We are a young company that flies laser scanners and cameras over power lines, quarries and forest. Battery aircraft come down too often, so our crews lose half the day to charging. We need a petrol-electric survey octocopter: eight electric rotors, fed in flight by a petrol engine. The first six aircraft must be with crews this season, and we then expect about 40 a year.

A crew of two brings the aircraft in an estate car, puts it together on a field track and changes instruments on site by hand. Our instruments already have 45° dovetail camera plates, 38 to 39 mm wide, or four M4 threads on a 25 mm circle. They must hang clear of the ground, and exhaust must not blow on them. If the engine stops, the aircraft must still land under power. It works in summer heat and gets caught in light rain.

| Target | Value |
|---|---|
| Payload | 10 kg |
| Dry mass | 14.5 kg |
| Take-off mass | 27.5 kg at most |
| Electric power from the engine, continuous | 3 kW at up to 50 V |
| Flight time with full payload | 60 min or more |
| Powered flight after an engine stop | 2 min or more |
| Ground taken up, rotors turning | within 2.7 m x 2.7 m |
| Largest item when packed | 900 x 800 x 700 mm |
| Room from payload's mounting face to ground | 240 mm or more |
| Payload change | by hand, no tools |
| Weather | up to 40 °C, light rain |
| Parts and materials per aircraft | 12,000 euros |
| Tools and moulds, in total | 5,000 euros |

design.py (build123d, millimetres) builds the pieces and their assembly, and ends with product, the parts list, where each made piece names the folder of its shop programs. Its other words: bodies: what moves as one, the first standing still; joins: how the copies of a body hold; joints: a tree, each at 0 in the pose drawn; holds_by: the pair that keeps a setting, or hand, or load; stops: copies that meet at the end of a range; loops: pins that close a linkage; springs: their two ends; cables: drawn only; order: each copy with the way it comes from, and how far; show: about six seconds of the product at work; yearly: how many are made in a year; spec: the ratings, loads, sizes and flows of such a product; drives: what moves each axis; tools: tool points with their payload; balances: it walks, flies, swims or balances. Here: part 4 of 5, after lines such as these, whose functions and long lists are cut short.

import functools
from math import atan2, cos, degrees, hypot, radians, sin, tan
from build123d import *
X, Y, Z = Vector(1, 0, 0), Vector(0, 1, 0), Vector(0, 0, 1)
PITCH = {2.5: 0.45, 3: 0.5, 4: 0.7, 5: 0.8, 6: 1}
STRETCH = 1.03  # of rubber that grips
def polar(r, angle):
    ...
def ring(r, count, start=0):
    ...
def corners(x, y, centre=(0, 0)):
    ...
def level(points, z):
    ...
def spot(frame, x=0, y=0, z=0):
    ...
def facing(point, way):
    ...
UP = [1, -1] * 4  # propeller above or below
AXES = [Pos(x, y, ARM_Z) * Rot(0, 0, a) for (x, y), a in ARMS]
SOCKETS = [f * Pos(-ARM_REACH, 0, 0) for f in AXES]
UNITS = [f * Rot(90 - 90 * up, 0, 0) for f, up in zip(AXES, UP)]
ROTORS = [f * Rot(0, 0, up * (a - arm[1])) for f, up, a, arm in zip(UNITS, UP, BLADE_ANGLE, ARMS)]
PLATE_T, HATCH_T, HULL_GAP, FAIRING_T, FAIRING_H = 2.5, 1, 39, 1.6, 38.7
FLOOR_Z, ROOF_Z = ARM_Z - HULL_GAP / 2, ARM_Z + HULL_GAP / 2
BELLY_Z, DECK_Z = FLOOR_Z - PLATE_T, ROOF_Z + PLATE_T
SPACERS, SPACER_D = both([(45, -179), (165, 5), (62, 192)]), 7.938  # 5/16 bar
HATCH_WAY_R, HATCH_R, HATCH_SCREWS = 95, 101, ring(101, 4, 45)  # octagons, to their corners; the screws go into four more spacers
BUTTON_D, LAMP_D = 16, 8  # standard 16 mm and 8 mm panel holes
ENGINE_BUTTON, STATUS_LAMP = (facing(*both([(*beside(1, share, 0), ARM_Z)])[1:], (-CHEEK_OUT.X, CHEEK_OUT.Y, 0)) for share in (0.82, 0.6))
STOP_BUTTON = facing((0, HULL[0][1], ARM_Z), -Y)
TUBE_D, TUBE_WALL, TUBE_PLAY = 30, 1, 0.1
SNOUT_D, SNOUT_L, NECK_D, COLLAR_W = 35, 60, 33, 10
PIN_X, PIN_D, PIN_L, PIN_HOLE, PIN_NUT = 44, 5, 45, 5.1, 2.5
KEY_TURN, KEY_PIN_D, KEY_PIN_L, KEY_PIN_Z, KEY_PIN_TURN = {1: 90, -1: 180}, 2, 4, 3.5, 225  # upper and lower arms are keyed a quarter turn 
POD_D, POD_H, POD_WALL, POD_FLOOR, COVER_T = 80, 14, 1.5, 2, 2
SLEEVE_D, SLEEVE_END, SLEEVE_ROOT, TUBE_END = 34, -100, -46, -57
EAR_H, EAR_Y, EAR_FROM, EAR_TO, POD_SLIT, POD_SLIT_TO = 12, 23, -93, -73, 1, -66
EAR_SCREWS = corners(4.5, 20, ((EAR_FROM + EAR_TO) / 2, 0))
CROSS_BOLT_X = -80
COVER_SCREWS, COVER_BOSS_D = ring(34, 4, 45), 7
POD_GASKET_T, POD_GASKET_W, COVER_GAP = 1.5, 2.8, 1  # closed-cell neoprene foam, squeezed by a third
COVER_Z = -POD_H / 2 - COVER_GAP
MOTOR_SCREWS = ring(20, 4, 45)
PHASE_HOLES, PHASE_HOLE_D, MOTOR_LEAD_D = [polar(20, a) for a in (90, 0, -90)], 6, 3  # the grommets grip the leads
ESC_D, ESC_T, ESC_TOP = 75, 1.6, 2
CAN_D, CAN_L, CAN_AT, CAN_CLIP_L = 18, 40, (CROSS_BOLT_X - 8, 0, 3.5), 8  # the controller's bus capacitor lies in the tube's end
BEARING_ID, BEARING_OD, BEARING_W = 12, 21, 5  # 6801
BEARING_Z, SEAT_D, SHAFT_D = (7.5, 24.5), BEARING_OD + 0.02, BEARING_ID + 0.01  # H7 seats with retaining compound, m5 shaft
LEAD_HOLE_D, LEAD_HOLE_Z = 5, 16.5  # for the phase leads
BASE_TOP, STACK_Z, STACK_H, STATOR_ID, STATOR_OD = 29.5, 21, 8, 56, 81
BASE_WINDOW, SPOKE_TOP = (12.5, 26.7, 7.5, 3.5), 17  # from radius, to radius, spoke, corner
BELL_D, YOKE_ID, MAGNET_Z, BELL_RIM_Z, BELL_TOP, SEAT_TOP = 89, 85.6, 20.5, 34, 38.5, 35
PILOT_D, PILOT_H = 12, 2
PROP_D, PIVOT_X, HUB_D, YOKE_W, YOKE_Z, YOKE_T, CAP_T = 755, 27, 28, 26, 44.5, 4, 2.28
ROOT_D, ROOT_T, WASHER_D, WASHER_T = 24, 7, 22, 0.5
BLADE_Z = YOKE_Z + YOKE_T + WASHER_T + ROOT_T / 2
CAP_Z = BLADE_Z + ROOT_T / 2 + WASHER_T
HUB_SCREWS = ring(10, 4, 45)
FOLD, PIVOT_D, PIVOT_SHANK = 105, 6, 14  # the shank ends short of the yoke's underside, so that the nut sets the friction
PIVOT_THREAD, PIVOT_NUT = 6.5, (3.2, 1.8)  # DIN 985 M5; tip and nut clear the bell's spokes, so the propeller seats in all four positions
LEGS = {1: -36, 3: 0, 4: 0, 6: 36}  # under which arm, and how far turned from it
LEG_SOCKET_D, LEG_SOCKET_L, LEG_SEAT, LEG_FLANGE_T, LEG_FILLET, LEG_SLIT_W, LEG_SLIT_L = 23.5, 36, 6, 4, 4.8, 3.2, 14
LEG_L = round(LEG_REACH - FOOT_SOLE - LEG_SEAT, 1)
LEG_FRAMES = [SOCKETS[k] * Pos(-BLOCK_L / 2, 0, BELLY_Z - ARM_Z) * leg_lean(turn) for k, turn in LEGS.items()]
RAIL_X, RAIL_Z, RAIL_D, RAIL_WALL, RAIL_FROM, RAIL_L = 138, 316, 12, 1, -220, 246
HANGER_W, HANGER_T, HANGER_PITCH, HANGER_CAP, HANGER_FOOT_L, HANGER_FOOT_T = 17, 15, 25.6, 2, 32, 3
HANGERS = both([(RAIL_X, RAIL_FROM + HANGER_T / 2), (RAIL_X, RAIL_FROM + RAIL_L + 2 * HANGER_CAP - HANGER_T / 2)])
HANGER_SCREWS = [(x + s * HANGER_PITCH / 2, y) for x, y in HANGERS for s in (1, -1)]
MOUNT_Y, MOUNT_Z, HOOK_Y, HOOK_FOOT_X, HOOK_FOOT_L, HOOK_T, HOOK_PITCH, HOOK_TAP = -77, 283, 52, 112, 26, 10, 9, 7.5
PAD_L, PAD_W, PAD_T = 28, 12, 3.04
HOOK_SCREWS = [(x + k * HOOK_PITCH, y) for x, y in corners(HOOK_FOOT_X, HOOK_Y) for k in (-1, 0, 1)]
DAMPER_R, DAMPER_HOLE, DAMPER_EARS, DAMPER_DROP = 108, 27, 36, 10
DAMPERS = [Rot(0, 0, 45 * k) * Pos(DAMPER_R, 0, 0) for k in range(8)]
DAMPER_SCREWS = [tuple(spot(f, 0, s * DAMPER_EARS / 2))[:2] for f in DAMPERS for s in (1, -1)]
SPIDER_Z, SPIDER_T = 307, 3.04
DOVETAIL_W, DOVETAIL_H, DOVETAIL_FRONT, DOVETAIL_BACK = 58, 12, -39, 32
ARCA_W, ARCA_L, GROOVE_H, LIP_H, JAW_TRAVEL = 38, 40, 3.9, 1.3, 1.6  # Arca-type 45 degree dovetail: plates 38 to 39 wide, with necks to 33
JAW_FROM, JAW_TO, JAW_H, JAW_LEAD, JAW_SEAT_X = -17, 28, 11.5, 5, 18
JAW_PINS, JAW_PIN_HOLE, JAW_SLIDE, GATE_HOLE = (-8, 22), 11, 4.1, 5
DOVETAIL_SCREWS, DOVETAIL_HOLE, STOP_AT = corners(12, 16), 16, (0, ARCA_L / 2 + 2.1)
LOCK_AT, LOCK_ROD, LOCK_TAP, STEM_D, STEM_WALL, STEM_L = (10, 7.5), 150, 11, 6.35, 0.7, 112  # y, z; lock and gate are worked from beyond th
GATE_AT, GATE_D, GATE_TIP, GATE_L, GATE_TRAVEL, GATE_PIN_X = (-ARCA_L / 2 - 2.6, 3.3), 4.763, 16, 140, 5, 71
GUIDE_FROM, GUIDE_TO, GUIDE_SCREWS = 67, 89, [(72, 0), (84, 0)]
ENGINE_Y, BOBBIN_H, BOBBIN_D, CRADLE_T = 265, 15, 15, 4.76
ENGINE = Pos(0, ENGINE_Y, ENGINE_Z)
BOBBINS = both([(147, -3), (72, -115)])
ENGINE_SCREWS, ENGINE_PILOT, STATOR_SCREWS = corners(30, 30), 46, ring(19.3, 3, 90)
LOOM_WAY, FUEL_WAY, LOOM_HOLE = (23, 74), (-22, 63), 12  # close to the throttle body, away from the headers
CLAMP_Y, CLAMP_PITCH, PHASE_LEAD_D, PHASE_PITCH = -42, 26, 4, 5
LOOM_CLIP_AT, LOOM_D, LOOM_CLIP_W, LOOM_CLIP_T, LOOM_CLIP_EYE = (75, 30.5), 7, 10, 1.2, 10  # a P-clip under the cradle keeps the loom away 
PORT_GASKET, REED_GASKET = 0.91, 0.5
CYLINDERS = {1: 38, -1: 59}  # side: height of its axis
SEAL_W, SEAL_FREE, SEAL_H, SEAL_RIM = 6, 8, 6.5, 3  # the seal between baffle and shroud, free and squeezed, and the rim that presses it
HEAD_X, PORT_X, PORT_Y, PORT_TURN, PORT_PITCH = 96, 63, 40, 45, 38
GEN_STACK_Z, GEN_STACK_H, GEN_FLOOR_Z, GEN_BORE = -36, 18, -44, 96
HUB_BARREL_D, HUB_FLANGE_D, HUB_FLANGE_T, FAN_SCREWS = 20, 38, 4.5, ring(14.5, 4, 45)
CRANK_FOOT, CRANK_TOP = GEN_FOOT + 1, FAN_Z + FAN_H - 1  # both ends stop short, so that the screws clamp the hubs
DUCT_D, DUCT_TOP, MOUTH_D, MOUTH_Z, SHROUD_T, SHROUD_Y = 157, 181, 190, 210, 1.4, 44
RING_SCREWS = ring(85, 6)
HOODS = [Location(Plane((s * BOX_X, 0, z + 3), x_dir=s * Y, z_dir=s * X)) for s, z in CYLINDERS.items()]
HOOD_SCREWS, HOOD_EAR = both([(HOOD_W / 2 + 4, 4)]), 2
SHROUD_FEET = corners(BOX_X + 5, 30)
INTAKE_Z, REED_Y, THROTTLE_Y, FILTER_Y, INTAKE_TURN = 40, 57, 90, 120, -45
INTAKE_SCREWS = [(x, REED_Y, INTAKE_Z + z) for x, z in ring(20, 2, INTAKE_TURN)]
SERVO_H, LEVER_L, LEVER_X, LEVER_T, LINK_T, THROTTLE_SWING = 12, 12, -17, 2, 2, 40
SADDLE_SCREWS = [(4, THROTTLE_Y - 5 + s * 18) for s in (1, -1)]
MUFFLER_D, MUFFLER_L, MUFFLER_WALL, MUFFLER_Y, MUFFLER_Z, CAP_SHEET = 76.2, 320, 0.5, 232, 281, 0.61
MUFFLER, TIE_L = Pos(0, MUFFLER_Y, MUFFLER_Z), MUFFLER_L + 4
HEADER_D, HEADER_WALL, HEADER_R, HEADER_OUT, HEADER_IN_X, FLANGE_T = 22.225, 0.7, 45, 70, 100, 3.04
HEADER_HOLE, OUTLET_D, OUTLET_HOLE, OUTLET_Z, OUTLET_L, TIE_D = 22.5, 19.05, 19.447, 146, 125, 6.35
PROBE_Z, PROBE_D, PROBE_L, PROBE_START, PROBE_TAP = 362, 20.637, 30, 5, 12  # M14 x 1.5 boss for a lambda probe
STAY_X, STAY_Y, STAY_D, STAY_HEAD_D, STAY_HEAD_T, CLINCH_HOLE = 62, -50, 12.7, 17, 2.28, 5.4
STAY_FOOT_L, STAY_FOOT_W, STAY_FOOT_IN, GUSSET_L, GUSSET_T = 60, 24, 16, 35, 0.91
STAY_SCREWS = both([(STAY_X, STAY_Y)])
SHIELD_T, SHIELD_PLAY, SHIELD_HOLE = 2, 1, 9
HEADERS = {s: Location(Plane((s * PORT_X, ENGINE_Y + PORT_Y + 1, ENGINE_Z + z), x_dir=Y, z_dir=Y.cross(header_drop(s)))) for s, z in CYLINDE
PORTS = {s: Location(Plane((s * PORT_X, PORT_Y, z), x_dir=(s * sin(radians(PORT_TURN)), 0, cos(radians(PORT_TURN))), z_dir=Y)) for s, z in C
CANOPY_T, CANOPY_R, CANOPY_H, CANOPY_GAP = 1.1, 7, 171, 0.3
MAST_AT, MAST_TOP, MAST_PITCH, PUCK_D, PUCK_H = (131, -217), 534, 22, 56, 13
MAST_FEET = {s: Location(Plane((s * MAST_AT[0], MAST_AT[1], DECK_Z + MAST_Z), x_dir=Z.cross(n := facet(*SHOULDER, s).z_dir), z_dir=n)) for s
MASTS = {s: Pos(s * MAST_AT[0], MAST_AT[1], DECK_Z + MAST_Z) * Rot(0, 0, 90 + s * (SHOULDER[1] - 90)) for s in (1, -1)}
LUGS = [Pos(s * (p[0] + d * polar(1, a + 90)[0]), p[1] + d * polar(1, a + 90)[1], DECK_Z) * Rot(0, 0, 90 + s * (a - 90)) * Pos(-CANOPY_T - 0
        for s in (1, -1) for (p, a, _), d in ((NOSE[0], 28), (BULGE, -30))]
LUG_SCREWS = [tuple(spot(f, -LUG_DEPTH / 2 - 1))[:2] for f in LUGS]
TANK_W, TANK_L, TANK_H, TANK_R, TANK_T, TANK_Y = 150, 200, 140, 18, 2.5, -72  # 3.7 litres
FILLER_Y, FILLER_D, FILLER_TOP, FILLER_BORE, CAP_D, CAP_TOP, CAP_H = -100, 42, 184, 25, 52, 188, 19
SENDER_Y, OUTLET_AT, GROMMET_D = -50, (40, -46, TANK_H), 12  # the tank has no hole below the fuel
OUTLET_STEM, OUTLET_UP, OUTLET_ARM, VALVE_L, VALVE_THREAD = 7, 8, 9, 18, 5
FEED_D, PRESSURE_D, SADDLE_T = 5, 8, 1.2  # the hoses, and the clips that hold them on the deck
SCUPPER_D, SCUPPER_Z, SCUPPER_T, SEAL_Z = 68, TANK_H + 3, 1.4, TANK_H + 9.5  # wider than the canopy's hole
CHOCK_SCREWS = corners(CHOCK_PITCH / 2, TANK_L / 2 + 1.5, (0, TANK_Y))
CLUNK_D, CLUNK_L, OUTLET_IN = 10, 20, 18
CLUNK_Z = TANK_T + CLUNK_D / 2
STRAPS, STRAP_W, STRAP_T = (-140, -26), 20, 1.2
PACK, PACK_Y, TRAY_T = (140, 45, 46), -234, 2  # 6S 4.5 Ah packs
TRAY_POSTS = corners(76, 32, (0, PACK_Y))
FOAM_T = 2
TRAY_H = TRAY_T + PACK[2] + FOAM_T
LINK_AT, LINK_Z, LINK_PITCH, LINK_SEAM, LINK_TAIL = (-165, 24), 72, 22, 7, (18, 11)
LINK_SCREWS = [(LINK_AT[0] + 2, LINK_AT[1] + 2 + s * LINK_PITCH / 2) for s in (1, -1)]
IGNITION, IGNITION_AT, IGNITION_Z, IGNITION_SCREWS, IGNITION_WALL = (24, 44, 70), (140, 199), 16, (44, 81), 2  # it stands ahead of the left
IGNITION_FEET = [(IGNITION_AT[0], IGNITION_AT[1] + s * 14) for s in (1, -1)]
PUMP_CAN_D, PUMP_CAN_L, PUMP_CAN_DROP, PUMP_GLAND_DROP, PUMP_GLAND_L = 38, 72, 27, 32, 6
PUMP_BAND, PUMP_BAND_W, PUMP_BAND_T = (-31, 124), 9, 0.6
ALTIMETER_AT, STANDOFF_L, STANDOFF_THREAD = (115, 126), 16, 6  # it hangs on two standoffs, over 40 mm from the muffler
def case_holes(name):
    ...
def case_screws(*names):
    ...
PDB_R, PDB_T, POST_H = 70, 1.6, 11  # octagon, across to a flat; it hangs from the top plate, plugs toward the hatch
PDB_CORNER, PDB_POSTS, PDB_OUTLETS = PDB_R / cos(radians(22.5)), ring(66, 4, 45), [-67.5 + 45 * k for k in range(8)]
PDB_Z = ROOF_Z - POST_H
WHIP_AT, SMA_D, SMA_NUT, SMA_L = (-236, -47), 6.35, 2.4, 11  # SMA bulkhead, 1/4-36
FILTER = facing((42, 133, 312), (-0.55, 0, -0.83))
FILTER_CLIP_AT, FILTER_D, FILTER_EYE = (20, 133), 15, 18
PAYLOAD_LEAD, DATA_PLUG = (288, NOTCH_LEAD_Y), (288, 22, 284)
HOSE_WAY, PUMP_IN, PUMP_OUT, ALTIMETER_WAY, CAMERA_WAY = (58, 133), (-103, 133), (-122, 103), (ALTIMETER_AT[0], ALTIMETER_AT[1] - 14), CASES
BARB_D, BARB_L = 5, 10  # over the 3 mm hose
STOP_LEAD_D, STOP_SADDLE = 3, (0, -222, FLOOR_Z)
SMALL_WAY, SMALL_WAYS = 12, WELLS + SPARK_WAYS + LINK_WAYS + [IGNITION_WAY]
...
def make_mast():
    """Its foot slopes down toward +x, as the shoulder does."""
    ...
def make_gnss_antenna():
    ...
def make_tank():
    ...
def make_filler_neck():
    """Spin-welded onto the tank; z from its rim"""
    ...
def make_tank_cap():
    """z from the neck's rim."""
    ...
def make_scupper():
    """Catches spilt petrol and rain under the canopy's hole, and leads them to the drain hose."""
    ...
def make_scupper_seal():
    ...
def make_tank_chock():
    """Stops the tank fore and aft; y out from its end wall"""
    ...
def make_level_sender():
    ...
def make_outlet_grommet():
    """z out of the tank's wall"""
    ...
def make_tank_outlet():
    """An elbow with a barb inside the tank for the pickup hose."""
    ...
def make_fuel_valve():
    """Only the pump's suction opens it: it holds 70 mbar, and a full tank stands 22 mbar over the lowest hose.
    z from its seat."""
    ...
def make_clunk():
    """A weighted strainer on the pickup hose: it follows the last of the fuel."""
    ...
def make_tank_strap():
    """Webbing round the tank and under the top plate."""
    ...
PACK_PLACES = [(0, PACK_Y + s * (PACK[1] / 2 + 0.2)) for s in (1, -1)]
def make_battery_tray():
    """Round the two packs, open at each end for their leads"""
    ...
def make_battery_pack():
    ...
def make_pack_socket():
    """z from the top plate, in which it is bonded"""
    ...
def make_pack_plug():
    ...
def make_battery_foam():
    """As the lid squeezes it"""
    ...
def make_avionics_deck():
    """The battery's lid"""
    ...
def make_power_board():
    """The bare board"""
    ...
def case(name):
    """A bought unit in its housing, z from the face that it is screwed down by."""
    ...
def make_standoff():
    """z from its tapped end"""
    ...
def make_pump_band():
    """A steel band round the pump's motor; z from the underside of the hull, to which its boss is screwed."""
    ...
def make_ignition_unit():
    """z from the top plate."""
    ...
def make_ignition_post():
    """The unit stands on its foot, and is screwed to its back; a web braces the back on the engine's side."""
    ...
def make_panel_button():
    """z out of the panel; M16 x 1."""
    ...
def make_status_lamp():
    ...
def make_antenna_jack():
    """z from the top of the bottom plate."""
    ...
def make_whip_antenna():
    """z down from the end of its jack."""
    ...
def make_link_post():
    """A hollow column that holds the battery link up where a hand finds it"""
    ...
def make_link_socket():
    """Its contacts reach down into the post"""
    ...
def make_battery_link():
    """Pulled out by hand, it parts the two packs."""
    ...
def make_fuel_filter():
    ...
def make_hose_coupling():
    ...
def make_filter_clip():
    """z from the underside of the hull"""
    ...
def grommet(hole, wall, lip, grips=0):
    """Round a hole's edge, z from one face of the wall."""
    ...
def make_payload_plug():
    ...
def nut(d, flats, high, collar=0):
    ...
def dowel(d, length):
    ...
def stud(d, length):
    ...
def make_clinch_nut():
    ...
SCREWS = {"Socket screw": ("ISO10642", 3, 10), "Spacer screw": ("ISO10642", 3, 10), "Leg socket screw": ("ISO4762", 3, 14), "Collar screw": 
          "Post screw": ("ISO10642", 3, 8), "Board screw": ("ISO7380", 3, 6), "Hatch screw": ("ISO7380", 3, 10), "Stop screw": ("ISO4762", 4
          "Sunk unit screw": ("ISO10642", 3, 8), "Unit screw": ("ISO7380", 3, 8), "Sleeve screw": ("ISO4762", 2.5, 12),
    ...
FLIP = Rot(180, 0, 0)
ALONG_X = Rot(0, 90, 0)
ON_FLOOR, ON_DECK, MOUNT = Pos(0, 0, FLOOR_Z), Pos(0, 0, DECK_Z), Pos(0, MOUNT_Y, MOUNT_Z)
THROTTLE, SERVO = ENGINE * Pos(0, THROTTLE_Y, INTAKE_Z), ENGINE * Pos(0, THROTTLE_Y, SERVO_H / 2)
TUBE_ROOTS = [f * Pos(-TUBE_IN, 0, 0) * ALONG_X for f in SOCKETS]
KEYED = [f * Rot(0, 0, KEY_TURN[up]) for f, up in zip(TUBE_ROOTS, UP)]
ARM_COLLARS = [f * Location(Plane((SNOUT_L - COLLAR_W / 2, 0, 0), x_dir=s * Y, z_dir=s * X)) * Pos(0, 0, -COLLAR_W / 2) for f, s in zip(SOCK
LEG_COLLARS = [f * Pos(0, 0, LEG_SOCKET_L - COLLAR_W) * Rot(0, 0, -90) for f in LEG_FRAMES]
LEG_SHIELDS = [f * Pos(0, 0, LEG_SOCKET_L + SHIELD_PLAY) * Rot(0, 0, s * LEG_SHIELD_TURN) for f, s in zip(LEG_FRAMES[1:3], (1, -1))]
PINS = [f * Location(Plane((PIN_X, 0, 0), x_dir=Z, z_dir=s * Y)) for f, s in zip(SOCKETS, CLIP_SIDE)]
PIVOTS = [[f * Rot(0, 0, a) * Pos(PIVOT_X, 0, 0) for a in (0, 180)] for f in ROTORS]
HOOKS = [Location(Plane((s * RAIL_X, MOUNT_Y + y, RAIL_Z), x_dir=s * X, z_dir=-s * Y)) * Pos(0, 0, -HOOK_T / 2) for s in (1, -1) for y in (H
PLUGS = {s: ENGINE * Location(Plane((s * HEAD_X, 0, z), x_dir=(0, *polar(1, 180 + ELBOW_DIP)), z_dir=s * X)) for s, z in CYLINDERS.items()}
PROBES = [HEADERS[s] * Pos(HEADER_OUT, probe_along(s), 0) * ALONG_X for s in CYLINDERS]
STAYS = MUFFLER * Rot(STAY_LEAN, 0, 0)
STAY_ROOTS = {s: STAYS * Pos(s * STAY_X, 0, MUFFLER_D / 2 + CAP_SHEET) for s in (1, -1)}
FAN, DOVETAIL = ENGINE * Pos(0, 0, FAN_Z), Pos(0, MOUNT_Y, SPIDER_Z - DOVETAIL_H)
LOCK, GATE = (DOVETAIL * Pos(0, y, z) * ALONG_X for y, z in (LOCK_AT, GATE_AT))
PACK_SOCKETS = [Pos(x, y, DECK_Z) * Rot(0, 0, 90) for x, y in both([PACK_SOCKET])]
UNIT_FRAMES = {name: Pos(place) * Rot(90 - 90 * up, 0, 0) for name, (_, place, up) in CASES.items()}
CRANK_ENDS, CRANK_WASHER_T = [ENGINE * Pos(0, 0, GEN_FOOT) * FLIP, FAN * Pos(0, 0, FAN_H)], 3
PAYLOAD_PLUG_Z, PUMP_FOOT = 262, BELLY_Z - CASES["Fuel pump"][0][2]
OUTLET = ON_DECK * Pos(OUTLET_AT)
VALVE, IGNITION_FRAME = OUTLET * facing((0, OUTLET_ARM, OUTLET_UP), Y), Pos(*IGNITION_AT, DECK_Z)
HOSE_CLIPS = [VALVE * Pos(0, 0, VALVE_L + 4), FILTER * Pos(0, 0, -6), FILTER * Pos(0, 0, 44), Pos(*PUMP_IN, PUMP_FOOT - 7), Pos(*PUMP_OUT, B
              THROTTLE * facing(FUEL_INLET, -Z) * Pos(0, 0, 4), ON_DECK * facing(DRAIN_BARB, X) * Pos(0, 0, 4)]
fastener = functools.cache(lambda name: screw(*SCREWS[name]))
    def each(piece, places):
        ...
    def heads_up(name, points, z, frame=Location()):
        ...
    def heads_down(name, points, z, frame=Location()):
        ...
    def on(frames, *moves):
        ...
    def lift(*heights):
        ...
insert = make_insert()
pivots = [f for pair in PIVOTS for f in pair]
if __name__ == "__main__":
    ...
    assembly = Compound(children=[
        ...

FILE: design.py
        *each(make_spacer(), [Pos(x, y, FLOOR_Z) for x, y in SPACERS + HATCH_SCREWS]),  # Spacer
        *heads_down("Spacer screw", SPACERS, BELLY_Z),  # Spacer screw
        *heads_up("Spacer screw", SPACERS + HATCH_SCREWS, DECK_Z),  # Spacer screw
        *each(make_screw_guide(), [Pos(x, y, BELLY_Z) for x, y in LUG_SCREWS]),  # Screw guide
        *each(make_arm_socket(), SOCKETS),  # Arm socket
        *heads_down("Socket screw", socket_screws(BARE_ARMS), BELLY_Z),  # Socket screw
        *heads_up("Socket screw", socket_screws(range(8)), DECK_Z),  # Socket screw
        *each(make_receptacle_holder(), KEYED),  # Receptacle holder
        *each(make_arm_receptacle(), KEYED),  # Arm receptacle
        *each(make_arm_collar(), ARM_COLLARS),  # Arm collar
        *each(fastener("Collar screw"), on(ARM_COLLARS, Pos(collar_screw(NECK_D)) * ALONG_X)),  # Collar screw
        *each(make_arm_bolt(), PINS),  # Arm bolt
        *each(nut(PIN_D, 8, PIN_NUT), on(PINS, *lift(SNOUT_D / 2))),  # Arm nut
        *each(make_r_clip(), on(PINS, *lift(CLIP_Y))),  # R-clip
        *each(make_arm_tube(), TUBE_ROOTS),  # Arm tube
        *each(make_plug_holder(), KEYED),  # Plug holder
        *each(make_arm_plug(), KEYED),  # Arm plug
        *each(dowel(KEY_PIN_D, KEY_PIN_L), on(TUBE_ROOTS, facing((*polar(TUBE_D / 2 - KEY_PIN_L, KEY_PIN_TURN), KEY_PIN_Z), polar(1, KEY_PIN_TURN)))),  # Key pin
        *each(make_capacitor_clip(), on(UNITS, Pos(CAN_AT[0] - (CAN_L + CAN_CLIP_L) / 2, 0, 0))),  # Capacitor clip
        *each(make_bus_capacitor(), on(UNITS, Pos(CAN_AT))),  # Bus capacitor
        *each(make_pod(), UNITS),  # Pod
        *each(fastener("Sleeve screw"), on(UNITS, *[Pos(x, y, EAR_H / 2) for x, y in EAR_SCREWS])),  # Sleeve screw
        *each(fastener("Cross bolt"), on(AXES, Pos(CROSS_BOLT_X, 0, SLEEVE_D / 2))),  # Cross bolt
        *each(nut(3, 5.5, 2.4, 1.6), on(AXES, Pos(CROSS_BOLT_X, 0, -SLEEVE_D / 2) * FLIP)),  # Cross nut
        *each(grommet(PHASE_HOLE_D, POD_FLOOR, 1, MOTOR_LEAD_D), on(UNITS, *[Pos(x, y, POD_H / 2 - POD_FLOOR) for x, y in PHASE_HOLES])),  # Pod grommet
        *each(make_thermal_pad(), on(UNITS, *lift(ESC_TOP))),  # Thermal pad
        *each(make_controller_board(), on(UNITS, Pos(0, 0, ESC_TOP) * FLIP)),  # Controller board
        *each(make_pod_gasket(), on(UNITS, *lift(-POD_H / 2 - POD_GASKET_T))),  # Pod gasket
        *each(make_pod_cover(), on(UNITS, *lift(COVER_Z))),  # Pod cover
        *each(make_lamp_lens(), on(UNITS, *lift(COVER_Z))),  # Lamp lens
        *each(fastener("Cover screw"), on(UNITS, *[Pos(x, y, COVER_Z - COVER_T) * FLIP for x, y in COVER_SCREWS])),  # Cover screw
        *each(make_motor_base(), UNITS),  # Motor base
        *each(fastener("Motor screw"), on(UNITS, *[Pos(x, y, POD_H / 2 - POD_FLOOR) * FLIP for x, y in MOTOR_SCREWS])),  # Motor screw
        *each(make_motor_stator(), on(UNITS, *lift(STACK_Z))),  # Motor stator
        *each(tube(LEAD_HOLE_D * STRETCH, 0.55, 4.5), on(UNITS, *[Pos(0, 0, LEAD_HOLE_Z) * facing(Vector(*p).normalized() * (BASE_WINDOW[1] - 0.5), p) for p in PHASE_HOLES])),  # Lead sleeve
        *each(make_bearing_outer(), on(UNITS, *lift(*BEARING_Z))),  # Bearing outer ring
        *each(make_bearing_inner(), on(ROTORS, *lift(*BEARING_Z))),  # Bearing inner ring
        *each(make_bearing_spacer(), on(ROTORS, *lift(BEARING_Z[0] + BEARING_W))),  # Bearing spacer
        *each(make_motor_shaft(), ROTORS),  # Motor shaft
        *each(make_motor_bell(), ROTORS),  # Motor bell
        *each(make_motor_magnets(), on(ROTORS, *lift(MAGNET_Z))),  # Magnet ring
        *each(fastener("Shaft screw"), on(ROTORS, *lift(BELL_TOP + PILOT_H))),  # Shaft screw
        *each(make_prop_yoke(), ROTORS),  # Prop yoke
        *each(make_prop_cap(), on(ROTORS, *lift(CAP_Z))),  # Prop cap
        *each(fastener("Hub screw"), on(ROTORS, *[Pos(x, y, CAP_Z + CAP_T) for x, y in HUB_SCREWS])),  # Hub screw
        *each(make_blade_washer(), on(pivots, *lift(YOKE_Z + YOKE_T, CAP_Z - WASHER_T))),  # Blade washer
        *each(make_clockwise_blade(), on([f for pair in PIVOTS[::2] for f in pair], *lift(BLADE_Z))),  # Clockwise blade
        *each(make_anticlockwise_blade(), on([f for pair in PIVOTS[1::2] for f in pair], Pos(0, 0, BLADE_Z) * FLIP)),  # Anticlockwise blade
        *each(make_blade_bolt(), on(pivots, *lift(CAP_Z + CAP_T))),  # Blade bolt
        *each(nut(5, 8, *PIVOT_NUT), on(pivots, Pos(0, 0, YOKE_Z) * FLIP)),  # Blade nut
        LEG_FRAMES[0] * make_left_leg_socket(),  # Left leg socket-1
        *each(make_rear_leg_socket(), LEG_FRAMES[1:3]),  # Rear leg socket
        LEG_FRAMES[3] * make_right_leg_socket(),  # Right leg socket-1
        *heads_down("Leg socket screw", socket_screws(LEGS), BELLY_Z - LEG_FLANGE_T),  # Leg socket screw
        *each(make_leg_collar(), LEG_COLLARS),  # Leg collar
        *each(fastener("Collar screw"), on(LEG_COLLARS, Pos(collar_screw(LEG_SOCKET_D)) * ALONG_X)),  # Collar screw
        *each(make_leg(), on(LEG_FRAMES, *lift(LEG_SEAT))),  # Leg
        *each(make_foot(), on(LEG_FRAMES, *lift(LEG_SEAT + LEG_L))),  # Foot
        *each(make_rail(), [facing((s * RAIL_X, RAIL_FROM + HANGER_CAP, RAIL_Z), Y) for s in (1, -1)]),  # Rail
        *each(make_rail_hanger(), [Location(Plane((x, y, RAIL_Z), x_dir=(1 if y > 0 else -1) * X, z_dir=(-1 if y > 0 else 1) * Y)) * Pos(0, 0, -HANGER_T / 2) for x, y in HANGERS]),  # Rail hanger
        *each(make_hanger_nut(), [Pos(x, y, FLOOR_Z) for x, y in HANGER_SCREWS]),  # Hanger nut
        *heads_down("Hanger screw", HANGER_SCREWS, BELLY_Z - HANGER_FOOT_T),  # Hanger screw
        *each(make_rail_hook(), HOOKS),  # Rail hook
        *each(fastener("Hook clamp screw"), on(HOOKS, facing(HOOK_CLAMP, -Y))),  # Hook clamp screw
        MOUNT * make_damper_plate(),  # Damper plate-1
        *each(make_hook_pad(), [MOUNT * Pos(x, y, -PAD_T) for x, y in corners(HOOK_FOOT_X, HOOK_Y)]),  # Hook pad
        *heads_down("Hook screw", HOOK_SCREWS, -PAD_T, MOUNT),  # Hook screw
        *each(make_damper(), [MOUNT * Pos(0, 0, PLATE_T) * f for f in DAMPERS]),  # Damper
        *heads_down("Damper screw", DAMPER_SCREWS, 0, MOUNT),  # Damper screw
        *heads_down("Damper bolt", ring(DAMPER_R, 8), 2 - DAMPER_DROP, MOUNT),  # Damper bolt
        Pos(0, MOUNT_Y, SPIDER_Z) * make_spider(),  # Spider-1
        *each(nut(3, 5.5, 2.4, 1.6), [Pos(x, MOUNT_Y + y, SPIDER_Z + SPIDER_T) for x, y in ring(DAMPER_R, 8)]),  # Damper nut
        DOVETAIL * make_dovetail(),  # Dovetail-1
        *heads_up("Dovetail screw", DOVETAIL_SCREWS, DOVETAIL_H + SPIDER_T, DOVETAIL),  # Dovetail screw
        *each(dowel(4, 20), [DOVETAIL * Pos(JAW_SEAT_X - 10, y, LOCK_AT[1]) * ALONG_X for y in JAW_PINS]),  # Jaw pin
        DOVETAIL * make_clamp_jaw(),  # Clamp jaw-1
        LOCK * Pos(0, 0, JAW_SEAT_X - LOCK_TAP) * FLIP * stud(4, LOCK_ROD),  # Lock stud-1
        LOCK * Pos(0, 0, DOVETAIL_W / 2) * make_lock_stem(),  # Lock stem-1
        LOCK * Pos(0, 0, DOVETAIL_W / 2 + STEM_L) * make_lock_knob(),  # Lock knob-1
        LOCK * Pos(0, 0, DOVETAIL_W / 2 + STEM_L + 9.2 + JAW_TRAVEL) * nut(4, 7, 3.2, 1.8),  # Lock nut-1
        DOVETAIL * make_stem_guide(),  # Stem guide-1
        *heads_up("Guide screw", GUIDE_SCREWS, DOVETAIL_H + SPIDER_T, DOVETAIL),  # Guide screw
        *heads_up("Stop screw", [STOP_AT], DOVETAIL_H + SPIDER_T, DOVETAIL),  # Stop screw
        GATE * Pos(0, 0, GATE_TIP) * make_gate_bolt(),  # Gate bolt-1
        GATE * Pos(0, 0, GATE_PIN_X + 1) * make_gate_spring(),  # Gate spring-1
        DOVETAIL * Pos(GATE_PIN_X, GATE_AT[0], 0) * dowel(2, 10),  # Gate pin-1
        GATE * Pos(0, 0, GATE_TIP + GATE_L) * make_gate_knob(),  # Gate knob-1
        DOVETAIL * make_payload_adapter(),  # Payload adapter-1
        *each(make_bobbin(), [Pos(x, ENGINE_Y + y, DECK_Z) for x, y in BOBBINS]),  # Bobbin
        *heads_down("Bobbin screw", BOBBINS, ROOF_Z, Pos(0, ENGINE_Y)),  # Bobbin screw
        ENGINE * Pos(0, 0, -CRADLE_T) * make_cradle(),  # Cradle-1
        *heads_up("Cradle screw", BOBBINS, 0, ENGINE),  # Cradle screw
        *each(grommet(LOOM_HOLE, CRADLE_T, 1.5), [ENGINE * Pos(x, y, -CRADLE_T) for x, y in (LOOM_WAY, FUEL_WAY)]),  # Cradle grommet
        ENGINE * Pos(0, CLAMP_Y, -CRADLE_T) * make_lead_clamp(),  # Lead clamp-1
        *heads_down("Clamp screw", CLAMP_SCREWS, -CRADLE_T - CLAMP_FOOT, ENGINE),  # Clamp screw
        ENGINE * Pos(*LOOM_CLIP_AT, -CRADLE_T) * make_loom_clip(),  # Loom clip-1
        *heads_down("Clamp screw", LOOM_SCREWS, -CRADLE_T - 2 * LOOM_CLIP_T, ENGINE),  # Clamp screw
        ENGINE * make_engine(),  # Engine-1
        *each(make_port_gasket(), [ENGINE * Location(Plane(spot(f, z=-PORT_GASKET / 2), x_dir=s * X, z_dir=-s * Y)) * Pos(0, 0, -PORT_GASKET / 2) for s, f in PORTS.items()]),  # Port gasket
        ENGINE * Pos(0, REED_Y, INTAKE_Z) * make_reed_gasket(),  # Reed gasket-1
        ENGINE * make_crankshaft(),  # Crankshaft-1
        *heads_down("Engine screw", ENGINE_SCREWS, -CRADLE_T, ENGINE),  # Engine screw
        ENGINE * Pos(0, 0, GEN_STACK_Z) * make_generator_stator(),  # Generator stator-1
        *heads_down("Stator screw", STATOR_SCREWS, GEN_STACK_Z, ENGINE),  # Stator screw
        ENGINE * Pos(0, 0, GEN_STACK_Z) * make_generator_magnets(),  # Generator magnets-1
        ENGINE * make_generator_bell(),  # Generator bell-1
        FAN * make_fan_hub(),  # Fan hub-1
        FAN * make_fan(),  # Fan-1
        *each(tube(7, 1.9, 0.5), [FAN * Pos(x, y, FAN_WEB_Z - 0.5) for x, y in FAN_SCREWS]),  # Fan washer
        *heads_down("Fan screw", FAN_SCREWS, FAN_WEB_Z - 0.5, FAN),  # Fan screw
        *each(tube(22, 7.8, CRANK_WASHER_T), CRANK_ENDS),  # Crank washer
        *each(fastener("Crank screw"), on(CRANK_ENDS, *lift(CRANK_WASHER_T))),  # Crank screw
        ENGINE * Pos(0, 0, CYLINDERS[1]) * make_left_cylinder_baffle(),  # Left cylinder baffle-1
        ENGINE * Pos(0, 0, CYLINDERS[-1]) * make_right_cylinder_baffle(),  # Right cylinder baffle-1
        *each(make_baffle_seal(), [ENGINE * Pos(0, 0, z) * Rot(0, 0, 90 - 90 * s) for s, z in SEAL_SEATS.items()]),  # Baffle seal
        ENGINE * make_shroud(),  # Shroud-1
        *heads_down("Shroud screw", SHROUD_FEET, -CRADLE_T, ENGINE),  # Shroud screw
        ENGINE * Pos(0, 0, DUCT_TOP) * make_inlet_ring(),  # Inlet ring-1
        *heads_up("Ring screw", RING_SCREWS, DUCT_TOP + RING_SEAT, ENGINE),  # Ring screw
        *each(make_spark_plug(), PLUGS.values()),  # Spark plug
        *each(make_plug_cap(), PLUGS.values()),  # Plug cap

        *each(make_plug_hood(), [ENGINE * f for f in HOODS]),  # Plug hood
        *each(fastener("Hood screw"), on([ENGINE * f for f in HOODS], *[Pos(x, y, HOOD_EAR) for x, y in HOOD_SCREWS])),  # Hood screw
        THROTTLE * make_throttle_body(),  # Throttle body-1
        THROTTLE * make_butterfly(),  # Butterfly-1
        *each(fastener("Intake screw"), [ENGINE * facing(p, Y) * Pos(0, 0, 5) for p in INTAKE_SCREWS]),  # Intake screw
        ENGINE * facing((0, FILTER_Y, INTAKE_Z), Y) * make_air_filter(),  # Air filter-1
        SERVO * make_servo(),  # Servo-1
        SERVO * make_servo_horn(),  # Servo horn-1
        ENGINE * Pos(0, THROTTLE_Y, 0) * make_servo_saddle(),  # Servo saddle-1
        *heads_up("Saddle screw", SADDLE_SCREWS, 3, ENGINE),  # Saddle screw
        SERVO * Location(Plane((LEVER_X - LEVER_T - 0.15, LEVER_L, 0), x_dir=Z, z_dir=-X)) * make_throttle_link(),  # Throttle link-1
        *each(make_e_clip(), on([SERVO, THROTTLE], Location(Plane((CLIP_X - 0.02, LEVER_L, 0), x_dir=-Y, z_dir=-X)))),  # Link clip
        *each(make_header_flange(), [ENGINE * f for f in PORTS.values()]),  # Header flange
        *each(fastener("Flange screw"), on([ENGINE * f for f in PORTS.values()], *[Pos(s * PORT_PITCH / 2, 0, FLANGE_T) for s in (1, -1)])),  # Flange screw
        HEADERS[1] * make_left_header(),  # Left header-1
        HEADERS[-1] * make_right_header(),  # Right header-1
        *each(make_probe_boss(), PROBES),  # Probe boss
        *each(make_probe_plug(), on(PROBES, *lift(PROBE_L))),  # Probe plug
        MUFFLER * make_muffler_shell(),  # Muffler shell-1
        *each(make_muffler_cap(), [MUFFLER * facing((s * MUFFLER_L / 2, 0, 0), -s * X) for s in (1, -1)]),  # Muffler cap
        *each(make_muffler_baffle(), [MUFFLER * facing((s * STAY_X, 0, 0), s * X) for s in (1, -1)]),  # Muffler baffle
        MUFFLER * facing((-TIE_L / 2, 0, 0), X) * make_tie_tube(),  # Tie tube-1
        Pos(0, MUFFLER_Y, OUTLET_Z) * make_outlet_pipe(),  # Outlet pipe-1
        *each(make_stay_foot(), [STAYS * Pos(s * (STAY_X - STAY_FOOT_IN), 0, 0) for s in (1, -1)]),  # Stay foot
        *each(make_muffler_stay(), STAY_ROOTS.values()),  # Muffler stay
        *each(make_stay_gusset(), [f * Location(Plane((-s * STAY_D / 2, 0, 0), x_dir=-s * X, z_dir=s * Y)) * Pos(0, 0, -GUSSET_T / 2) for s, f in STAY_ROOTS.items()]),  # Stay gusset
        *each(make_stay_head(), [ENGINE * Pos(x, y, -CRADLE_T - STAY_HEAD_T) for x, y in STAY_SCREWS]),  # Stay head
        *each(make_clinch_nut(), [ENGINE * Pos(x, y, -CRADLE_T - STAY_HEAD_T) * FLIP for x, y in STAY_SCREWS]),  # Stay nut
        *heads_up("Stay screw", STAY_SCREWS, 0, ENGINE),  # Stay screw
        Pos(0, 0, BELLY_Z - SHIELD_T) * make_belly_shield(),  # Belly shield-1
        ON_FLOOR * make_left_bay_shield(),  # Left bay shield-1
        ON_FLOOR * make_right_bay_shield(),  # Right bay shield-1
        *each(make_leg_shield(), LEG_SHIELDS),  # Leg shield
        UNIT_FRAMES["Fuel pump"] * case_shield("Fuel pump"),  # Pump shield-1
        UNIT_FRAMES["Altimeter"] * case_shield("Altimeter"),  # Altimeter shield-1
        ENGINE * make_left_shroud_shield(),  # Left shroud shield-1
        ENGINE * make_right_shroud_shield(),  # Right shroud shield-1
        ON_DECK * make_tank(),  # Tank-1
        ON_DECK * Pos(0, FILLER_Y, FILLER_TOP) * make_filler_neck(),  # Filler neck-1
        ON_DECK * Pos(0, FILLER_Y, 0) * make_scupper(),  # Scupper-1
        ON_DECK * Pos(0, FILLER_Y, SEAL_Z) * make_scupper_seal(),  # Scupper seal-1
        ON_DECK * Pos(0, FILLER_Y, FILLER_TOP) * make_tank_cap(),  # Tank cap-1
        ON_DECK * Pos(0, SENDER_Y, TANK_H) * make_level_sender(),  # Level sender-1
        OUTLET * make_outlet_grommet(),  # Outlet grommet-1
        OUTLET * make_tank_outlet(),  # Tank outlet-1
        VALVE * make_fuel_valve(),  # Fuel valve-1
        ON_DECK * facing((-CLUNK_L / 2, TANK_Y, CLUNK_Z), X) * make_clunk(),  # Clunk-1
        *each(tube(BARB_D + 1.2, 0.6, 3.5), HOSE_CLIPS),  # Hose clip
        *each(make_tank_strap(), [Pos(0, y, DECK_Z) for y in STRAPS]),  # Tank strap
        *each(make_tank_chock(), [ON_DECK * Pos(0, TANK_Y, 0) * Rot(0, 0, a) * Pos(0, TANK_L / 2, 0) for a in (0, 180)]),  # Tank chock
        *heads_down("Chock screw", CHOCK_SCREWS, ROOF_Z),  # Chock screw
        ON_DECK * make_battery_tray(),  # Battery tray-1
        *each(insert, [ON_DECK * Pos(x, y, 0) * FLIP for x, y in TRAY_POSTS] + [ON_DECK * Pos(x, y, TRAY_H) for x, y in TRAY_POSTS]),  # Tray insert
        *heads_down("Tray screw", TRAY_POSTS, ROOF_Z),  # Tray screw
        *heads_up("Tray screw", TRAY_POSTS, TRAY_H + PLATE_T, ON_DECK),  # Tray screw
        *each(make_battery_pack(), [ON_DECK * Pos(x, y, TRAY_T) for x, y in PACK_PLACES]),  # Battery pack
        *each(make_pack_socket(), PACK_SOCKETS),  # Pack socket
        *each(make_pack_plug(), PACK_SOCKETS),  # Pack plug
        ON_DECK * Pos(0, 0, TRAY_H - FOAM_T) * make_battery_foam(),  # Battery foam-1
        ON_DECK * Pos(0, 0, TRAY_H) * make_avionics_deck(),  # Avionics deck-1
        ON_DECK * make_canopy(),  # Canopy-1
        *each(make_canopy_lug(), LUGS),  # Canopy lug
        *each(insert, [Pos(x, y, DECK_Z) * FLIP for x, y in LUG_SCREWS]),  # Lug insert
        *heads_down("Canopy screw", LUG_SCREWS, ROOF_Z),  # Canopy screw
        ON_DECK * make_left_doubler(),  # Left doubler-1
        ON_DECK * make_right_doubler(),  # Right doubler-1
        *each(make_mast(), MASTS.values()),  # Mast
        *each(fastener("Mast screw"), on(MAST_FEET.values(), *[Pos(s * MAST_PITCH / 2, 0, -CANOPY_T - DOUBLER_T) * FLIP for s in (1, -1)])),  # Mast screw
        *each(make_gnss_antenna(), on(MASTS.values(), *lift(MAST_H))),  # GNSS antenna
        *each(fastener("Antenna screw"), on(MASTS.values(), *[Pos(x, y, MAST_H - 4) * FLIP for x, y in PUCK_SCREWS])),  # Antenna screw
        Pos(0, 0, BELLY_Z - HATCH_T) * make_hatch(),  # Hatch-1
        *heads_down("Hatch screw", HATCH_SCREWS, BELLY_Z - HATCH_T),  # Hatch screw
        *each(make_board_post(), [Pos(x, y, PDB_Z) for x, y in PDB_POSTS]),  # Board post
        *heads_up("Post screw", PDB_POSTS, DECK_Z),  # Post screw
        Pos(0, 0, PDB_Z) * Rot(0, 180, 0) * make_power_board(),  # Power board-1
        *heads_down("Board screw", PDB_POSTS, PDB_Z - PDB_T),  # Board screw
        UNIT_FRAMES["Rectifier"] * case("Rectifier"),  # Rectifier-1
        UNIT_FRAMES["Battery fuse"] * case("Battery fuse"),  # Battery fuse-1
        UNIT_FRAMES["Engine computer"] * case("Engine computer"),  # Engine computer-1
        IGNITION_FRAME * make_ignition_post(),  # Ignition post-1
        IGNITION_FRAME * make_ignition_unit(),  # Ignition unit-1
        UNIT_FRAMES["Fuel pump"] * case("Fuel pump"),  # Fuel pump-1
        Pos(*PUMP_BAND, BELLY_Z) * make_pump_band(),  # Pump band-1
        UNIT_FRAMES["Altimeter"] * case("Altimeter"),  # Altimeter-1
        *each(make_standoff(), map(Pos, level(case_screws("Altimeter"), BELLY_Z))),  # Altimeter standoff
        Pos(*ALTIMETER_WAY, BELLY_Z) * grommet(8, PLATE_T, 1),  # Altimeter grommet-1
        UNIT_FRAMES["Camera"] * case("Camera"),  # Camera-1
        UNIT_FRAMES["Autopilot"] * case("Autopilot"),  # Autopilot-1
        UNIT_FRAMES["Modem"] * case("Modem"),  # Modem-1
        *heads_down("Sunk unit screw", case_screws("Rectifier", "Battery fuse"), BELLY_Z),  # Sunk unit screw
        *heads_down("Sunk unit screw", case_screws("Autopilot", "Modem"), TRAY_H, ON_DECK),  # Sunk unit screw
        *heads_up("Unit screw", HUNG_SCREWS, FLOOR_Z),  # Unit screw
        *heads_down("Unit screw", case_screws("Engine computer"), ROOF_Z),  # Unit screw
        *each(fastener("Unit screw"), [IGNITION_FRAME * facing((0, IGNITION[1] / 2 + IGNITION_WALL, z), Y) for z in IGNITION_SCREWS]),  # Unit screw
        ENGINE_BUTTON * make_panel_button(),  # Engine button-1
        STOP_BUTTON * make_panel_button(),  # Stop button-1
        *each(nut(BUTTON_D, 19, 3), on([ENGINE_BUTTON, STOP_BUTTON], Pos(0, 0, -FAIRING_T) * FLIP)),  # Button nut
        STATUS_LAMP * make_status_lamp(),  # Status lamp-1
        STATUS_LAMP * Pos(0, 0, -FAIRING_T) * FLIP * nut(LAMP_D, 13, 4),  # Lamp nut-1
        Pos(*WHIP_AT, FLOOR_Z) * make_antenna_jack(),  # Antenna jack-1
        Pos(*WHIP_AT, BELLY_Z) * FLIP * nut(SMA_D, 8, SMA_NUT),  # Jack nut-1
        Pos(*WHIP_AT, FLOOR_Z - SMA_L) * FLIP * make_whip_antenna(),  # Whip antenna-1
        Pos(*LINK_AT, DECK_Z) * make_link_post(),  # Link post-1
        Pos(LINK_AT[0] + 2, LINK_AT[1], DECK_Z + LINK_Z) * make_link_socket(),  # Link socket-1
        Pos(LINK_AT[0] + 2, LINK_AT[1], DECK_Z + LINK_Z) * make_battery_link(),  # Battery link-1
        Pos(*FILTER_CLIP_AT, BELLY_Z) * make_filter_clip(),  # Filter clip-1
        *heads_down("Holder screw", LINK_SCREWS + IGNITION_FEET, ROOF_Z),  # Holder screw
        *heads_up("Holder screw", [FILTER_CLIP_AT], FLOOR_Z),  # Holder screw
        FILTER * Pos(0, 0, 1) * tube(FILTER_EYE * STRETCH, (FILTER_EYE * STRETCH - FILTER_D / STRETCH) / 2, 8),  # Filter sleeve-1
        FILTER * make_fuel_filter(),  # Fuel filter-1
        FILTER * make_hose_coupling(),  # Hose coupling-1
        Pos(*PAYLOAD_LEAD, PAYLOAD_PLUG_Z) * make_payload_plug(),  # Payload plug-1
        facing(DATA_PLUG, (0, 1, -1)) * make_payload_plug(),  # Data plug-1
    ])


# ================================================================ the product
def of(name, k, count=1):
    """The copies that belong to arm, leg or side k."""
    return [f"{name}-{k * count + i + 1}" for i in range(count)]


def span(name, first, last):
    return [f"{name}-{i}" for i in range(first, last + 1)]


def put(copies, way, travel=60, **more):
    return {"put": [copies] if isinstance(copies, str) else copies, "from": list(Vector(way).normalized()), "travel": travel, **more}


def group(name, first, steps, way, travel=80):
    return [{"group": name, "steps": [{"put": [first] if isinstance(first, str) else first}, *steps]}, put("@" + name, way, travel)]


def axis_of(frame):
    return Plane(frame).z_dir


SHEATHS = {"red": "#e8404a plastic", "dark red": "#a8283a plastic", "yellow": "#e0a818 plastic"}


def lead(d, colour, *points, bend=None, frame=Location()):
    """A lead or hose along straight runs with round corners."""
    points = [spot(frame, *p) for p in points]
    ways = [(b - a).normalized() for a, b in zip(points, points[1:])]
    through = [(points[0], ways[0])]
    for corner, a, b in zip(points[1:], ways, ways[1:]):
        run = (bend or 3.4 * d) * tan(radians(a.get_angle(b)) / 2)
        through += [(corner - a * run, a), (corner + b * run, b)]
    through.append((points[-1], ways[-1]))
    through = [q for q, before in zip(through, [None] + through) if not before or (q[0] - before[0]).length > 0.5]
    return {"d": d, "finish": SHEATHS.get(colour, colour + " rubber"), "through": [["frame", [round(v, 2) for v in p], [round(v, 4) for v in way]] for p, way in through]}


BLACK_ALU, NYLON, CARBON, STEEL = ("aluminium 6061-T6", "#18181a anodised"), ("PA12", "#1c1c1e plastic"), ("phenolic laminate", "#242426 plastic"), ("stainless steel 304", "stainless steel")
BAFFLE_NAMES = ["Left cylinder baffle", "Right cylinder baffle"]
MADE = {**dict.fromkeys(["Bottom plate", "Top plate", "Hatch", "Arm tube", "Rail", "Damper plate", "Avionics deck"], CARBON),
        **dict.fromkeys(["Nose fairing", *[f"{side} {part} fairing" for part in ("cheek", "notch", "flank", "bay") for side in ("Left", "Right")], "Pod cover", "Fan", "Shroud", "Inlet ring",
                         "Servo saddle", "Battery tray", "Canopy lug", "Mast", "Link post", "Filter clip", "Plug hood", "Lead clamp", "Left doubler", "Right doubler",
                         "Plug holder", "Receptacle holder", "Capacitor clip", "Stem guide", "Gate knob", "Scupper", "Tank chock", "Ignition post"], NYLON),
        **dict.fromkeys(["Spacer", "Board post", "Arm socket", "Arm collar", "Pod", "Motor base", "Prop yoke", "Prop cap", "Left leg socket", "Rear leg socket", "Right leg socket", "Leg collar", "Leg",
                         "Rail hanger", "Rail hook", "Hook pad", "Spider", "Dovetail", "Clamp jaw", "Lock stem", "Gate bolt", "Payload adapter", "Cradle", "Fan hub"], BLACK_ALU),
        **dict.fromkeys(["Motor shaft", "Header flange", "Left header", "Right header", "Probe boss", "Muffler shell", "Muffler cap", "Muffler baffle", "Tie tube", "Outlet pipe",
                         "Muffler stay", "Stay head", "Stay foot", "Stay gusset", "Gate spring"], STEEL),
        **dict.fromkeys(["Bearing spacer", "Screw guide", "Hose well"], ("aluminium 6061-T6", "aluminium")),
        **dict.fromkeys(BAFFLE_NAMES, ("aluminium 5052-H32", "aluminium")), "Pod gasket": ("foam", "black rubber"),
        "Port gasket": ("aluminium 3003-H14", "#18181a anodised"), "Motor bell": BLACK_ALU, "Generator bell": ("aluminium 6061-T6", "#1f5f96 anodised"), **dict.fromkeys(["Blade washer", "Throttle link"], ("acetal (POM)", "black plastic")),
        "Lamp lens": ("resin", "#ff2a1e plastic"), "Canopy": ("ASA", "#f2f2f4 plastic"), "Tank": ("HDPE", "#e8e8e0 plastic"), "Controller board": ("FR4", "green plastic"), "Power board": ("FR4", "green plastic")}


def unit(name, finish, grams, material=None, threads=(), **more):
    return {"bought": name, "finish": finish, "grams": grams, **({"material": material} if material else {}), **({"threads": list(threads)} if threads else {}), **more}


def thread(d, start, way, depth, pitch=None, male=False):
    return {"male": male, "d": d, "pitch": pitch or PITCH[d], "from": list(Vector(start)), "to": list(Vector(start) + Vector(way) * depth)}


def cased(name, what, finish, grams):
    return unit(what, finish, grams, threads=[thread(3, p, Z, 7) for p in level(case_holes(name), 0)])


# What each heat shield is stuck on, and its grams
SHIELDS = {"Belly shield": (["Bottom plate-1"], 14.4), "Left bay shield": (["Left bay fairing-1"], 1.8), "Right bay shield": (["Right bay fairing-1"], 1.9), "Leg shield": (["Leg-2", "Leg-3"], 0.8),
           "Pump shield": (["Fuel pump-1"], 1.6), "Altimeter shield": (["Altimeter-1"], 0.6), "Left shroud shield": (["Shroud-1"], 0.6), "Right shroud shield": (["Shroud-1"], 0.7)}
ENGINE_NAME = "two-cylinder opposed two-stroke petrol motor 70 cc 4.2 kW at 7500 rpm, with Hall pickup, head sensor and loom socket"
THROTTLE_NAME, SERVO_NAME = "throttle body 20 mm with injector and air sensor", "micro servo 23 x 12, 7.4 V, 0.35 N m"
MOTOR_NAME, GENERATOR_NAME = "frameless outrunner motor 8108, 36N42P, 100 rpm/V, 50 V 1000 W", "frameless starter-generator motor 86 x 18, 50 V 3500 W"
CONNECTOR_NAME, PACK_CONNECTOR, LINK_NAME = "connector XT90I, 2 x 45 A and 2 signal contacts", "connector AS150U, 2 x 150 A peak and 4 signal contacts", "anti-spark loop key, 2 x 150 A peak"
BUTTON_THREAD = [thread(BUTTON_D, (0, 0, 0), -Z, 14, 1, True)]
# Every screw that goes into tapped metal takes medium threadlocker; those at the exhaust take a high-temperature grade.
DARK_SCREWS = ("Cover screw", "Sleeve screw", "Leg socket screw", "Crank screw")  # class 10.9, the crank screws 12.9; the others are A2-70
BOUGHT = {
    **{name: {"bought": f"{s} {'' if s == 'TAPPING' else 'M'}{d}x{length}", "finish": "blackened steel" if name in DARK_SCREWS else "stainless steel"} for name, (s, d, length) in SCREWS.items()},
    **dict.fromkeys(["Cross nut", "Damper nut"], {"bought": "ISO10511 M3", "finish": "stainless steel"}), "Link clip": {"bought": "DIN6799 2.3"},
    "Blade nut": unit("low nylon-insert nut DIN 985 M5, 5 high", "blackened steel", 1.4, "steel C45", [thread(5, (0, 0, 0), Z, PIVOT_NUT[0])]),
    "Hanger nut": unit("broaching nut M3 for laminate, knurled shank", "stainless steel", 0.3, "stainless steel 304", [thread(3, (0, 0, -1.5), Z, 3)]),
    "Blade bolt": unit(f"low-head shoulder screw 6 x 14, M5 x {PIVOT_THREAD}, class 12.9", "blackened steel", 5.6, "alloy steel 42CrMo4", [thread(5, (0, 0, -PIVOT_SHANK), -Z, PIVOT_THREAD, male=True)]),
    "Key pin": {"bought": f"ISO2338 {KEY_PIN_D}x{KEY_PIN_L}"}, "Jaw pin": {"bought": "ISO2338 4x20"}, "Gate pin": {"bought": "ISO2338 2x10"}, "Fan washer": {"bought": "ISO7089 M3", "finish": "stainless steel"},
    "Lock stud": {"bought": f"ROD M4x{LOCK_ROD}", "finish": "blackened steel"}, "Lock knob": {"bought": "DIN466 M4", "finish": "blackened steel"}, "Lock nut": {"bought": "ISO10511 M4", "finish": "blackened steel"},
    "Scupper seal": {"bought": f"ORING {FILLER_D}x2", "material": "rubber NBR"},
    "Stay nut": {"bought": "CLINCH M4", "finish": "stainless steel"},  # the hardened grade for stainless sheet
    "Tray insert": {"bought": "INSERT M3x5"}, "Lug insert": {"bought": "INSERT M3x5"}, "Bearing outer ring": {"bought": "BEARING 6801"}, "Bearing inner ring": {"bought": "BEARING 6801"},
    "Crank washer": unit("hardened washer 6.4 x 22 x 3", "blackened steel", 8.2, "steel C45"),
    "Arm bolt": unit("button head screw M5 x 45 with drilled shank", "blackened steel", 7, "alloy steel 42CrMo4", [thread(PIN_D, (0, 0, PIN_L - SNOUT_D / 2), -Z, 16, male=True)]),
    "Arm nut": {"bought": "ISO4035 M5", "finish": "blackened steel"},
    "R-clip": unit("R-clip 1.6 x 34, spring wire", "zinc steel", 1, "spring steel", flexible=True),
    "Arm plug": unit("plug of a " + CONNECTOR_NAME, "yellow plastic", 8), "Arm receptacle": unit("socket of a " + CONNECTOR_NAME, "yellow plastic", 8),
    "Bus capacitor": unit("electrolytic capacitor 1000 uF 80 V, 18 x 40, low ESR, 105 C", "black plastic", 14),
    **{name: unit(f"NBR grommet for a {d} mm hole", "black rubber", grams, "rubber NBR") for name, d, grams in (
        ("Outlet grommet", GROMMET_D, 1), ("Payload grommet", 8, 0.3), ("Altimeter grommet", 8, 0.3), ("Bay grommet", SMALL_WAY, 0.6), ("Small grommet", SMALL_WAY, 0.6), ("Large grommet", LARGE_WAY, 1.5))},
    "Pod grommet": unit(f"NBR sealing grommet for a {PHASE_HOLE_D} mm hole, bore 2.5, tight on a {MOTOR_LEAD_D} mm lead", "black rubber", 0.2, "rubber NBR"),
    **{name: unit(f"self-adhesive nylon clip for {d} mm", "black plastic", grams, "PA6") for name, d, grams in (("Lead saddle", STOP_LEAD_D, 0.3), ("Feed saddle", FEED_D, 0.4), ("Pressure saddle", PRESSURE_D, 0.5))},
    "Baffle seal": unit(f"hollow silicone seal strip {SEAL_W} x {SEAL_FREE}, wall 1, for 260 C", "#8a3a2a rubber", 6.5, "silicone"),
    **{name: unit(f"aluminium-faced glass felt {SHIELD_T} mm, self-adhesive for 200 C, edges sealed, die-cut as {name.lower()}", "aluminium", grams, "glass felt") for name, (_, grams) in SHIELDS.items()},
    "Altimeter standoff": unit(f"hexagon standoff M3 x {STANDOFF_L}, male and female", "blackened steel", 3.2, "stainless steel 304",
                               [thread(3, (0, 0, 0), -Z, 7), thread(3, (0, 0, -STANDOFF_L), -Z, STANDOFF_THREAD, male=True)]),
    "Loom clip": unit(f"heat-stabilised nylon P-clip for {LOOM_D} mm, M3 eye", "black plastic", 0.7, "PA6"),
    "Cradle grommet": unit(f"FKM grommet for a {LOOM_HOLE} mm hole in 5 mm plate", "black rubber", 1, "rubber FKM"),
    "Lead sleeve": unit("silicone sleeve 5 x 4", "black rubber", 0.1, "silicone"),
    "Thermal pad": unit("thermal gap pad 3.5 mm, die-cut", "grey rubber", 10, "silicone"),
    "Motor stator": unit(MOTOR_NAME, "copper", 120), "Magnet ring": unit(MOTOR_NAME, "#1c1c1e paint", 62),
    "Clockwise blade": unit("carbon folding propeller blade for 755 mm, bushed 6 mm eye, clockwise", "#1e1c1a plastic", 38), "Anticlockwise blade": unit("carbon folding propeller blade for 755 mm, bushed 6 mm eye, anticlockwise", "#1e1c1a plastic", 38),
    "Foot": unit("rubber ferrule for 20 mm tube", "black rubber", 13, "rubber"),
    "Damper": unit("silicone cup mount, 60 N, with core sleeve and tapped flange", "#2a2622 rubber", 12, "silicone", [thread(3, (0, s * DAMPER_EARS / 2, 0), Z, 4.5) for s in (1, -1)]),

    "Bobbin": unit("silicone bobbin mount 15 x 15, M4 both ends", "black rubber", 7, "silicone", [thread(4, (0, 0, 0), Z, 6.5), thread(4, (0, 0, BOBBIN_H), -Z, 6.5)]),
    "Engine": unit(ENGINE_NAME, "aluminium", 1200, "aluminium A356", [thread(5, p, Z, 7) for p in level(ENGINE_SCREWS, 0)] + [thread(3, p, Z, 9) for p in level(STATOR_SCREWS, GEN_STACK_Z + GEN_STACK_H)]
                   + [thread(4, Vector(p) - Y * REED_GASKET, -Y, 8 - REED_GASKET) for p in INTAKE_SCREWS]
                   + [thread(4, spot(PORTS[s], i * PORT_PITCH / 2, 0, -PORT_GASKET), -Y, 10 - PORT_GASKET) for s in CYLINDERS for i in (1, -1)] + [thread(10, (s * HEAD_X, 0, z), -s * X, 12, 1) for s, z in CYLINDERS.items()]),
    "Crankshaft": unit(ENGINE_NAME, "steel", 240, "alloy steel 42CrMo4", [thread(6, (0, 0, CRANK_FOOT), Z, 16), thread(6, (0, 0, CRANK_TOP), -Z, 16)]),
    "Generator stator": unit(GENERATOR_NAME, "copper", 430), "Generator magnets": unit(GENERATOR_NAME, "steel", 165),
    "Spark plug": unit("spark plug CM-6, M10 x 1", "white plastic", 14, threads=[thread(10, (0, 0, 0), -Z, 9, 1, True)]), "Plug cap": unit("screened spark plug cap, elbow", "black rubber", 16, "silicone"),
    "Throttle body": unit(THROTTLE_NAME, "#2a2a2c paint", 75, "aluminium 6061-T6"), "Butterfly": unit(THROTTLE_NAME, "brass", 7),
    "Air filter": unit("air filter 54 mm with rubber neck and clamp", "blackened steel", 28, "rubber"),
    "Servo": unit(SERVO_NAME, "black plastic", 19), "Servo horn": unit(SERVO_NAME, "aluminium", 1),
    "Probe plug": unit("hexagon blanking plug M14 x 1.5, hollow", "stainless steel", 24, "stainless steel 304", [thread(14, (0, 0, 0), -Z, 9, 1.5, True)]),
    "Filler neck": unit("spin-weld filler neck 42 x 3", "#e8e8e0 plastic", 17, "HDPE", [thread(FILLER_D, (0, 0, 0), -Z, 18, 3, True)]),
    "Tank cap": unit("vented fuel cap 42 x 3 with seal", "#1478e6 plastic", 17, "HDPE", [thread(FILLER_D, (0, 0, 0), -Z, 15, 3)]),
    "Level sender": unit("capacitive fuel level sender 5 V in an NBR grommet", "black rubber", 16, "rubber NBR"),
    "Tank outlet": unit("push-in tank elbow, 3 mm bore, tapped M6", "aluminium", 4, "aluminium 6061-T6", [thread(6, (0, OUTLET_ARM, OUTLET_UP), -Y, VALVE_THREAD + 1)]),
    "Fuel valve": unit("anti-siphon valve for petrol, opens at 70 mbar, M6 and 3 mm barb", "aluminium", 5, "aluminium 6061-T6", [thread(6, (0, 0, 0), -Z, VALVE_THREAD, male=True)]),
    "Pump band": unit(f"band clip {PUMP_CAN_D} x {PUMP_BAND_W} with M3 boss", "stainless steel", 7, "stainless steel 304", [thread(3, (0, 0, 0), -Z, 7)]),
    "Clunk": unit("fuel clunk with sintered strainer, 3 mm barb", "brass", 8, "sintered bronze"), "Hose clip": unit("ear clip for 5 mm hose", "stainless steel", 0.3, "stainless steel 304"),
    "Filter sleeve": unit("NBR sleeve 18 x 15", "black rubber", 1, "rubber NBR"),
    "Reed gasket": unit("fibre intake gasket 0.5 mm, of the engine's gasket set", "dark grey paint", 0.4),
    "Tank strap": unit("hook-and-loop webbing strap 20 mm", "black fabric", 9, "fabric", flexible=True),
    "Battery pack": unit("lithium polymer battery 6S 22.2 V 4.5 Ah, with protection and balancing board and thermistor", "#30343c plastic", 640),
    "Battery foam": unit("self-adhesive foam sheet 3 mm, die-cut", "black rubber", 2, "foam"),
    "Pack plug": unit("plug of a " + PACK_CONNECTOR, "black plastic", 17), "Pack socket": unit("socket of a " + PACK_CONNECTOR, "black plastic", 17),
    "Link socket": unit("socket of an " + LINK_NAME, "white plastic", 13), "Battery link": unit("bridge of an " + LINK_NAME, "white plastic", 13),
    "Battery fuse": cased("Battery fuse", "bolt-down fuse 125 A 58 V in its holder", "black plastic", 24),
    "GNSS antenna": unit("GNSS antenna with receiver and compass, 56 mm, 5 V", "chrome", 32, threads=[thread(3, p, Z, 6) for p in level(PUCK_SCREWS, 0)]),
    "Rectifier": cased("Rectifier", "rectifier-starter 50 V 70 A, finned", "#18181a paint", 210), "Engine computer": cased("Engine computer", "engine control unit 12 V", "black plastic", 75),
    "Ignition unit": unit("twin CDI ignition unit 12 V, potted", "#1c1c1e paint", 110, threads=[thread(3, (0, IGNITION[1] / 2, z), -Y, 7) for z in IGNITION_SCREWS]),
    "Fuel pump": cased("Fuel pump", "fuel pump 12 V with 3 bar regulator", "#1c1c1e plastic", 110),
    "Altimeter": cased("Altimeter", "radar altimeter 5 V", "#1c1c1e plastic", 60), "Camera": cased("Camera", "pilot's camera 5 V", "#1c1c1e plastic", 35),
    "Autopilot": cased("Autopilot", "autopilot with two damped inertial units, 5 V", "orange plastic", 75), "Modem": cased("Modem", "900 MHz telemetry modem 5 V", "aluminium", 30),
    "Engine button": unit("push button 16 mm, sealed, engine start and cut", "stainless steel", 12, threads=BUTTON_THREAD),
    "Stop button": unit("latching stop button 16 mm, sealed, two break contacts", "#3a3a3c plastic", 9, threads=BUTTON_THREAD),
    "Button nut": unit("panel nut M16 x 1", "nickel", 2, threads=[thread(BUTTON_D, (0, 0, 0), Z, 3, 1)]), "Lamp nut": {"bought": "ISO4035 M8x0.75"},
    "Status lamp": unit("panel LED indicator 8 mm 5 V", "grey plastic", 2, threads=[thread(LAMP_D, (0, 0, 0), -Z, 14, 0.75, True)]),
    "Antenna jack": unit("SMA bulkhead jack", "brass", 4, threads=[thread(SMA_D, (0, 0, 0), -Z, SMA_L, 0.706, True)]),
    "Jack nut": unit("panel nut 1/4-36", "brass", 0.5, threads=[thread(SMA_D, (0, 0, 0), Z, SMA_NUT, 0.706)]),
    "Whip antenna": unit("900 MHz whip antenna, SMA", "#1c1c1e plastic", 26, threads=[thread(SMA_D, (0, 0, 0), -Z, 4.5, 0.706)]),
    "Fuel filter": unit("in-line fuel filter, 3 mm barbs", "#9aa0a2 plastic", 6, "PA6"), "Hose coupling": unit("push-in hose coupling 5 mm", "#1e9be6 plastic", 3, "acetal (POM)"),
    "Payload plug": unit("payload lead plug, Micro-Fit 3.0, 4 pole", "black plastic", 2), "Data plug": unit("data lead plug, JST GH in a boot, 4 pole", "#5a5a5c plastic", 2)}
PIECES = {**{name: {"folder": name.lower().replace(" ", "_"), "material": material, "finish": finish, **({"flexible": True} if name in BAFFLE_NAMES else {})} for name, (material, finish) in MADE.items()}, **BOUGHT}


def blades(k):
    return of("Clockwise blade" if UP[k] > 0 else "Anticlockwise blade", k // 2, 2)


def bearing(k, i):
    return [of("Bearing outer ring", k, 2)[i], of("Bearing inner ring", k, 2)[i]]
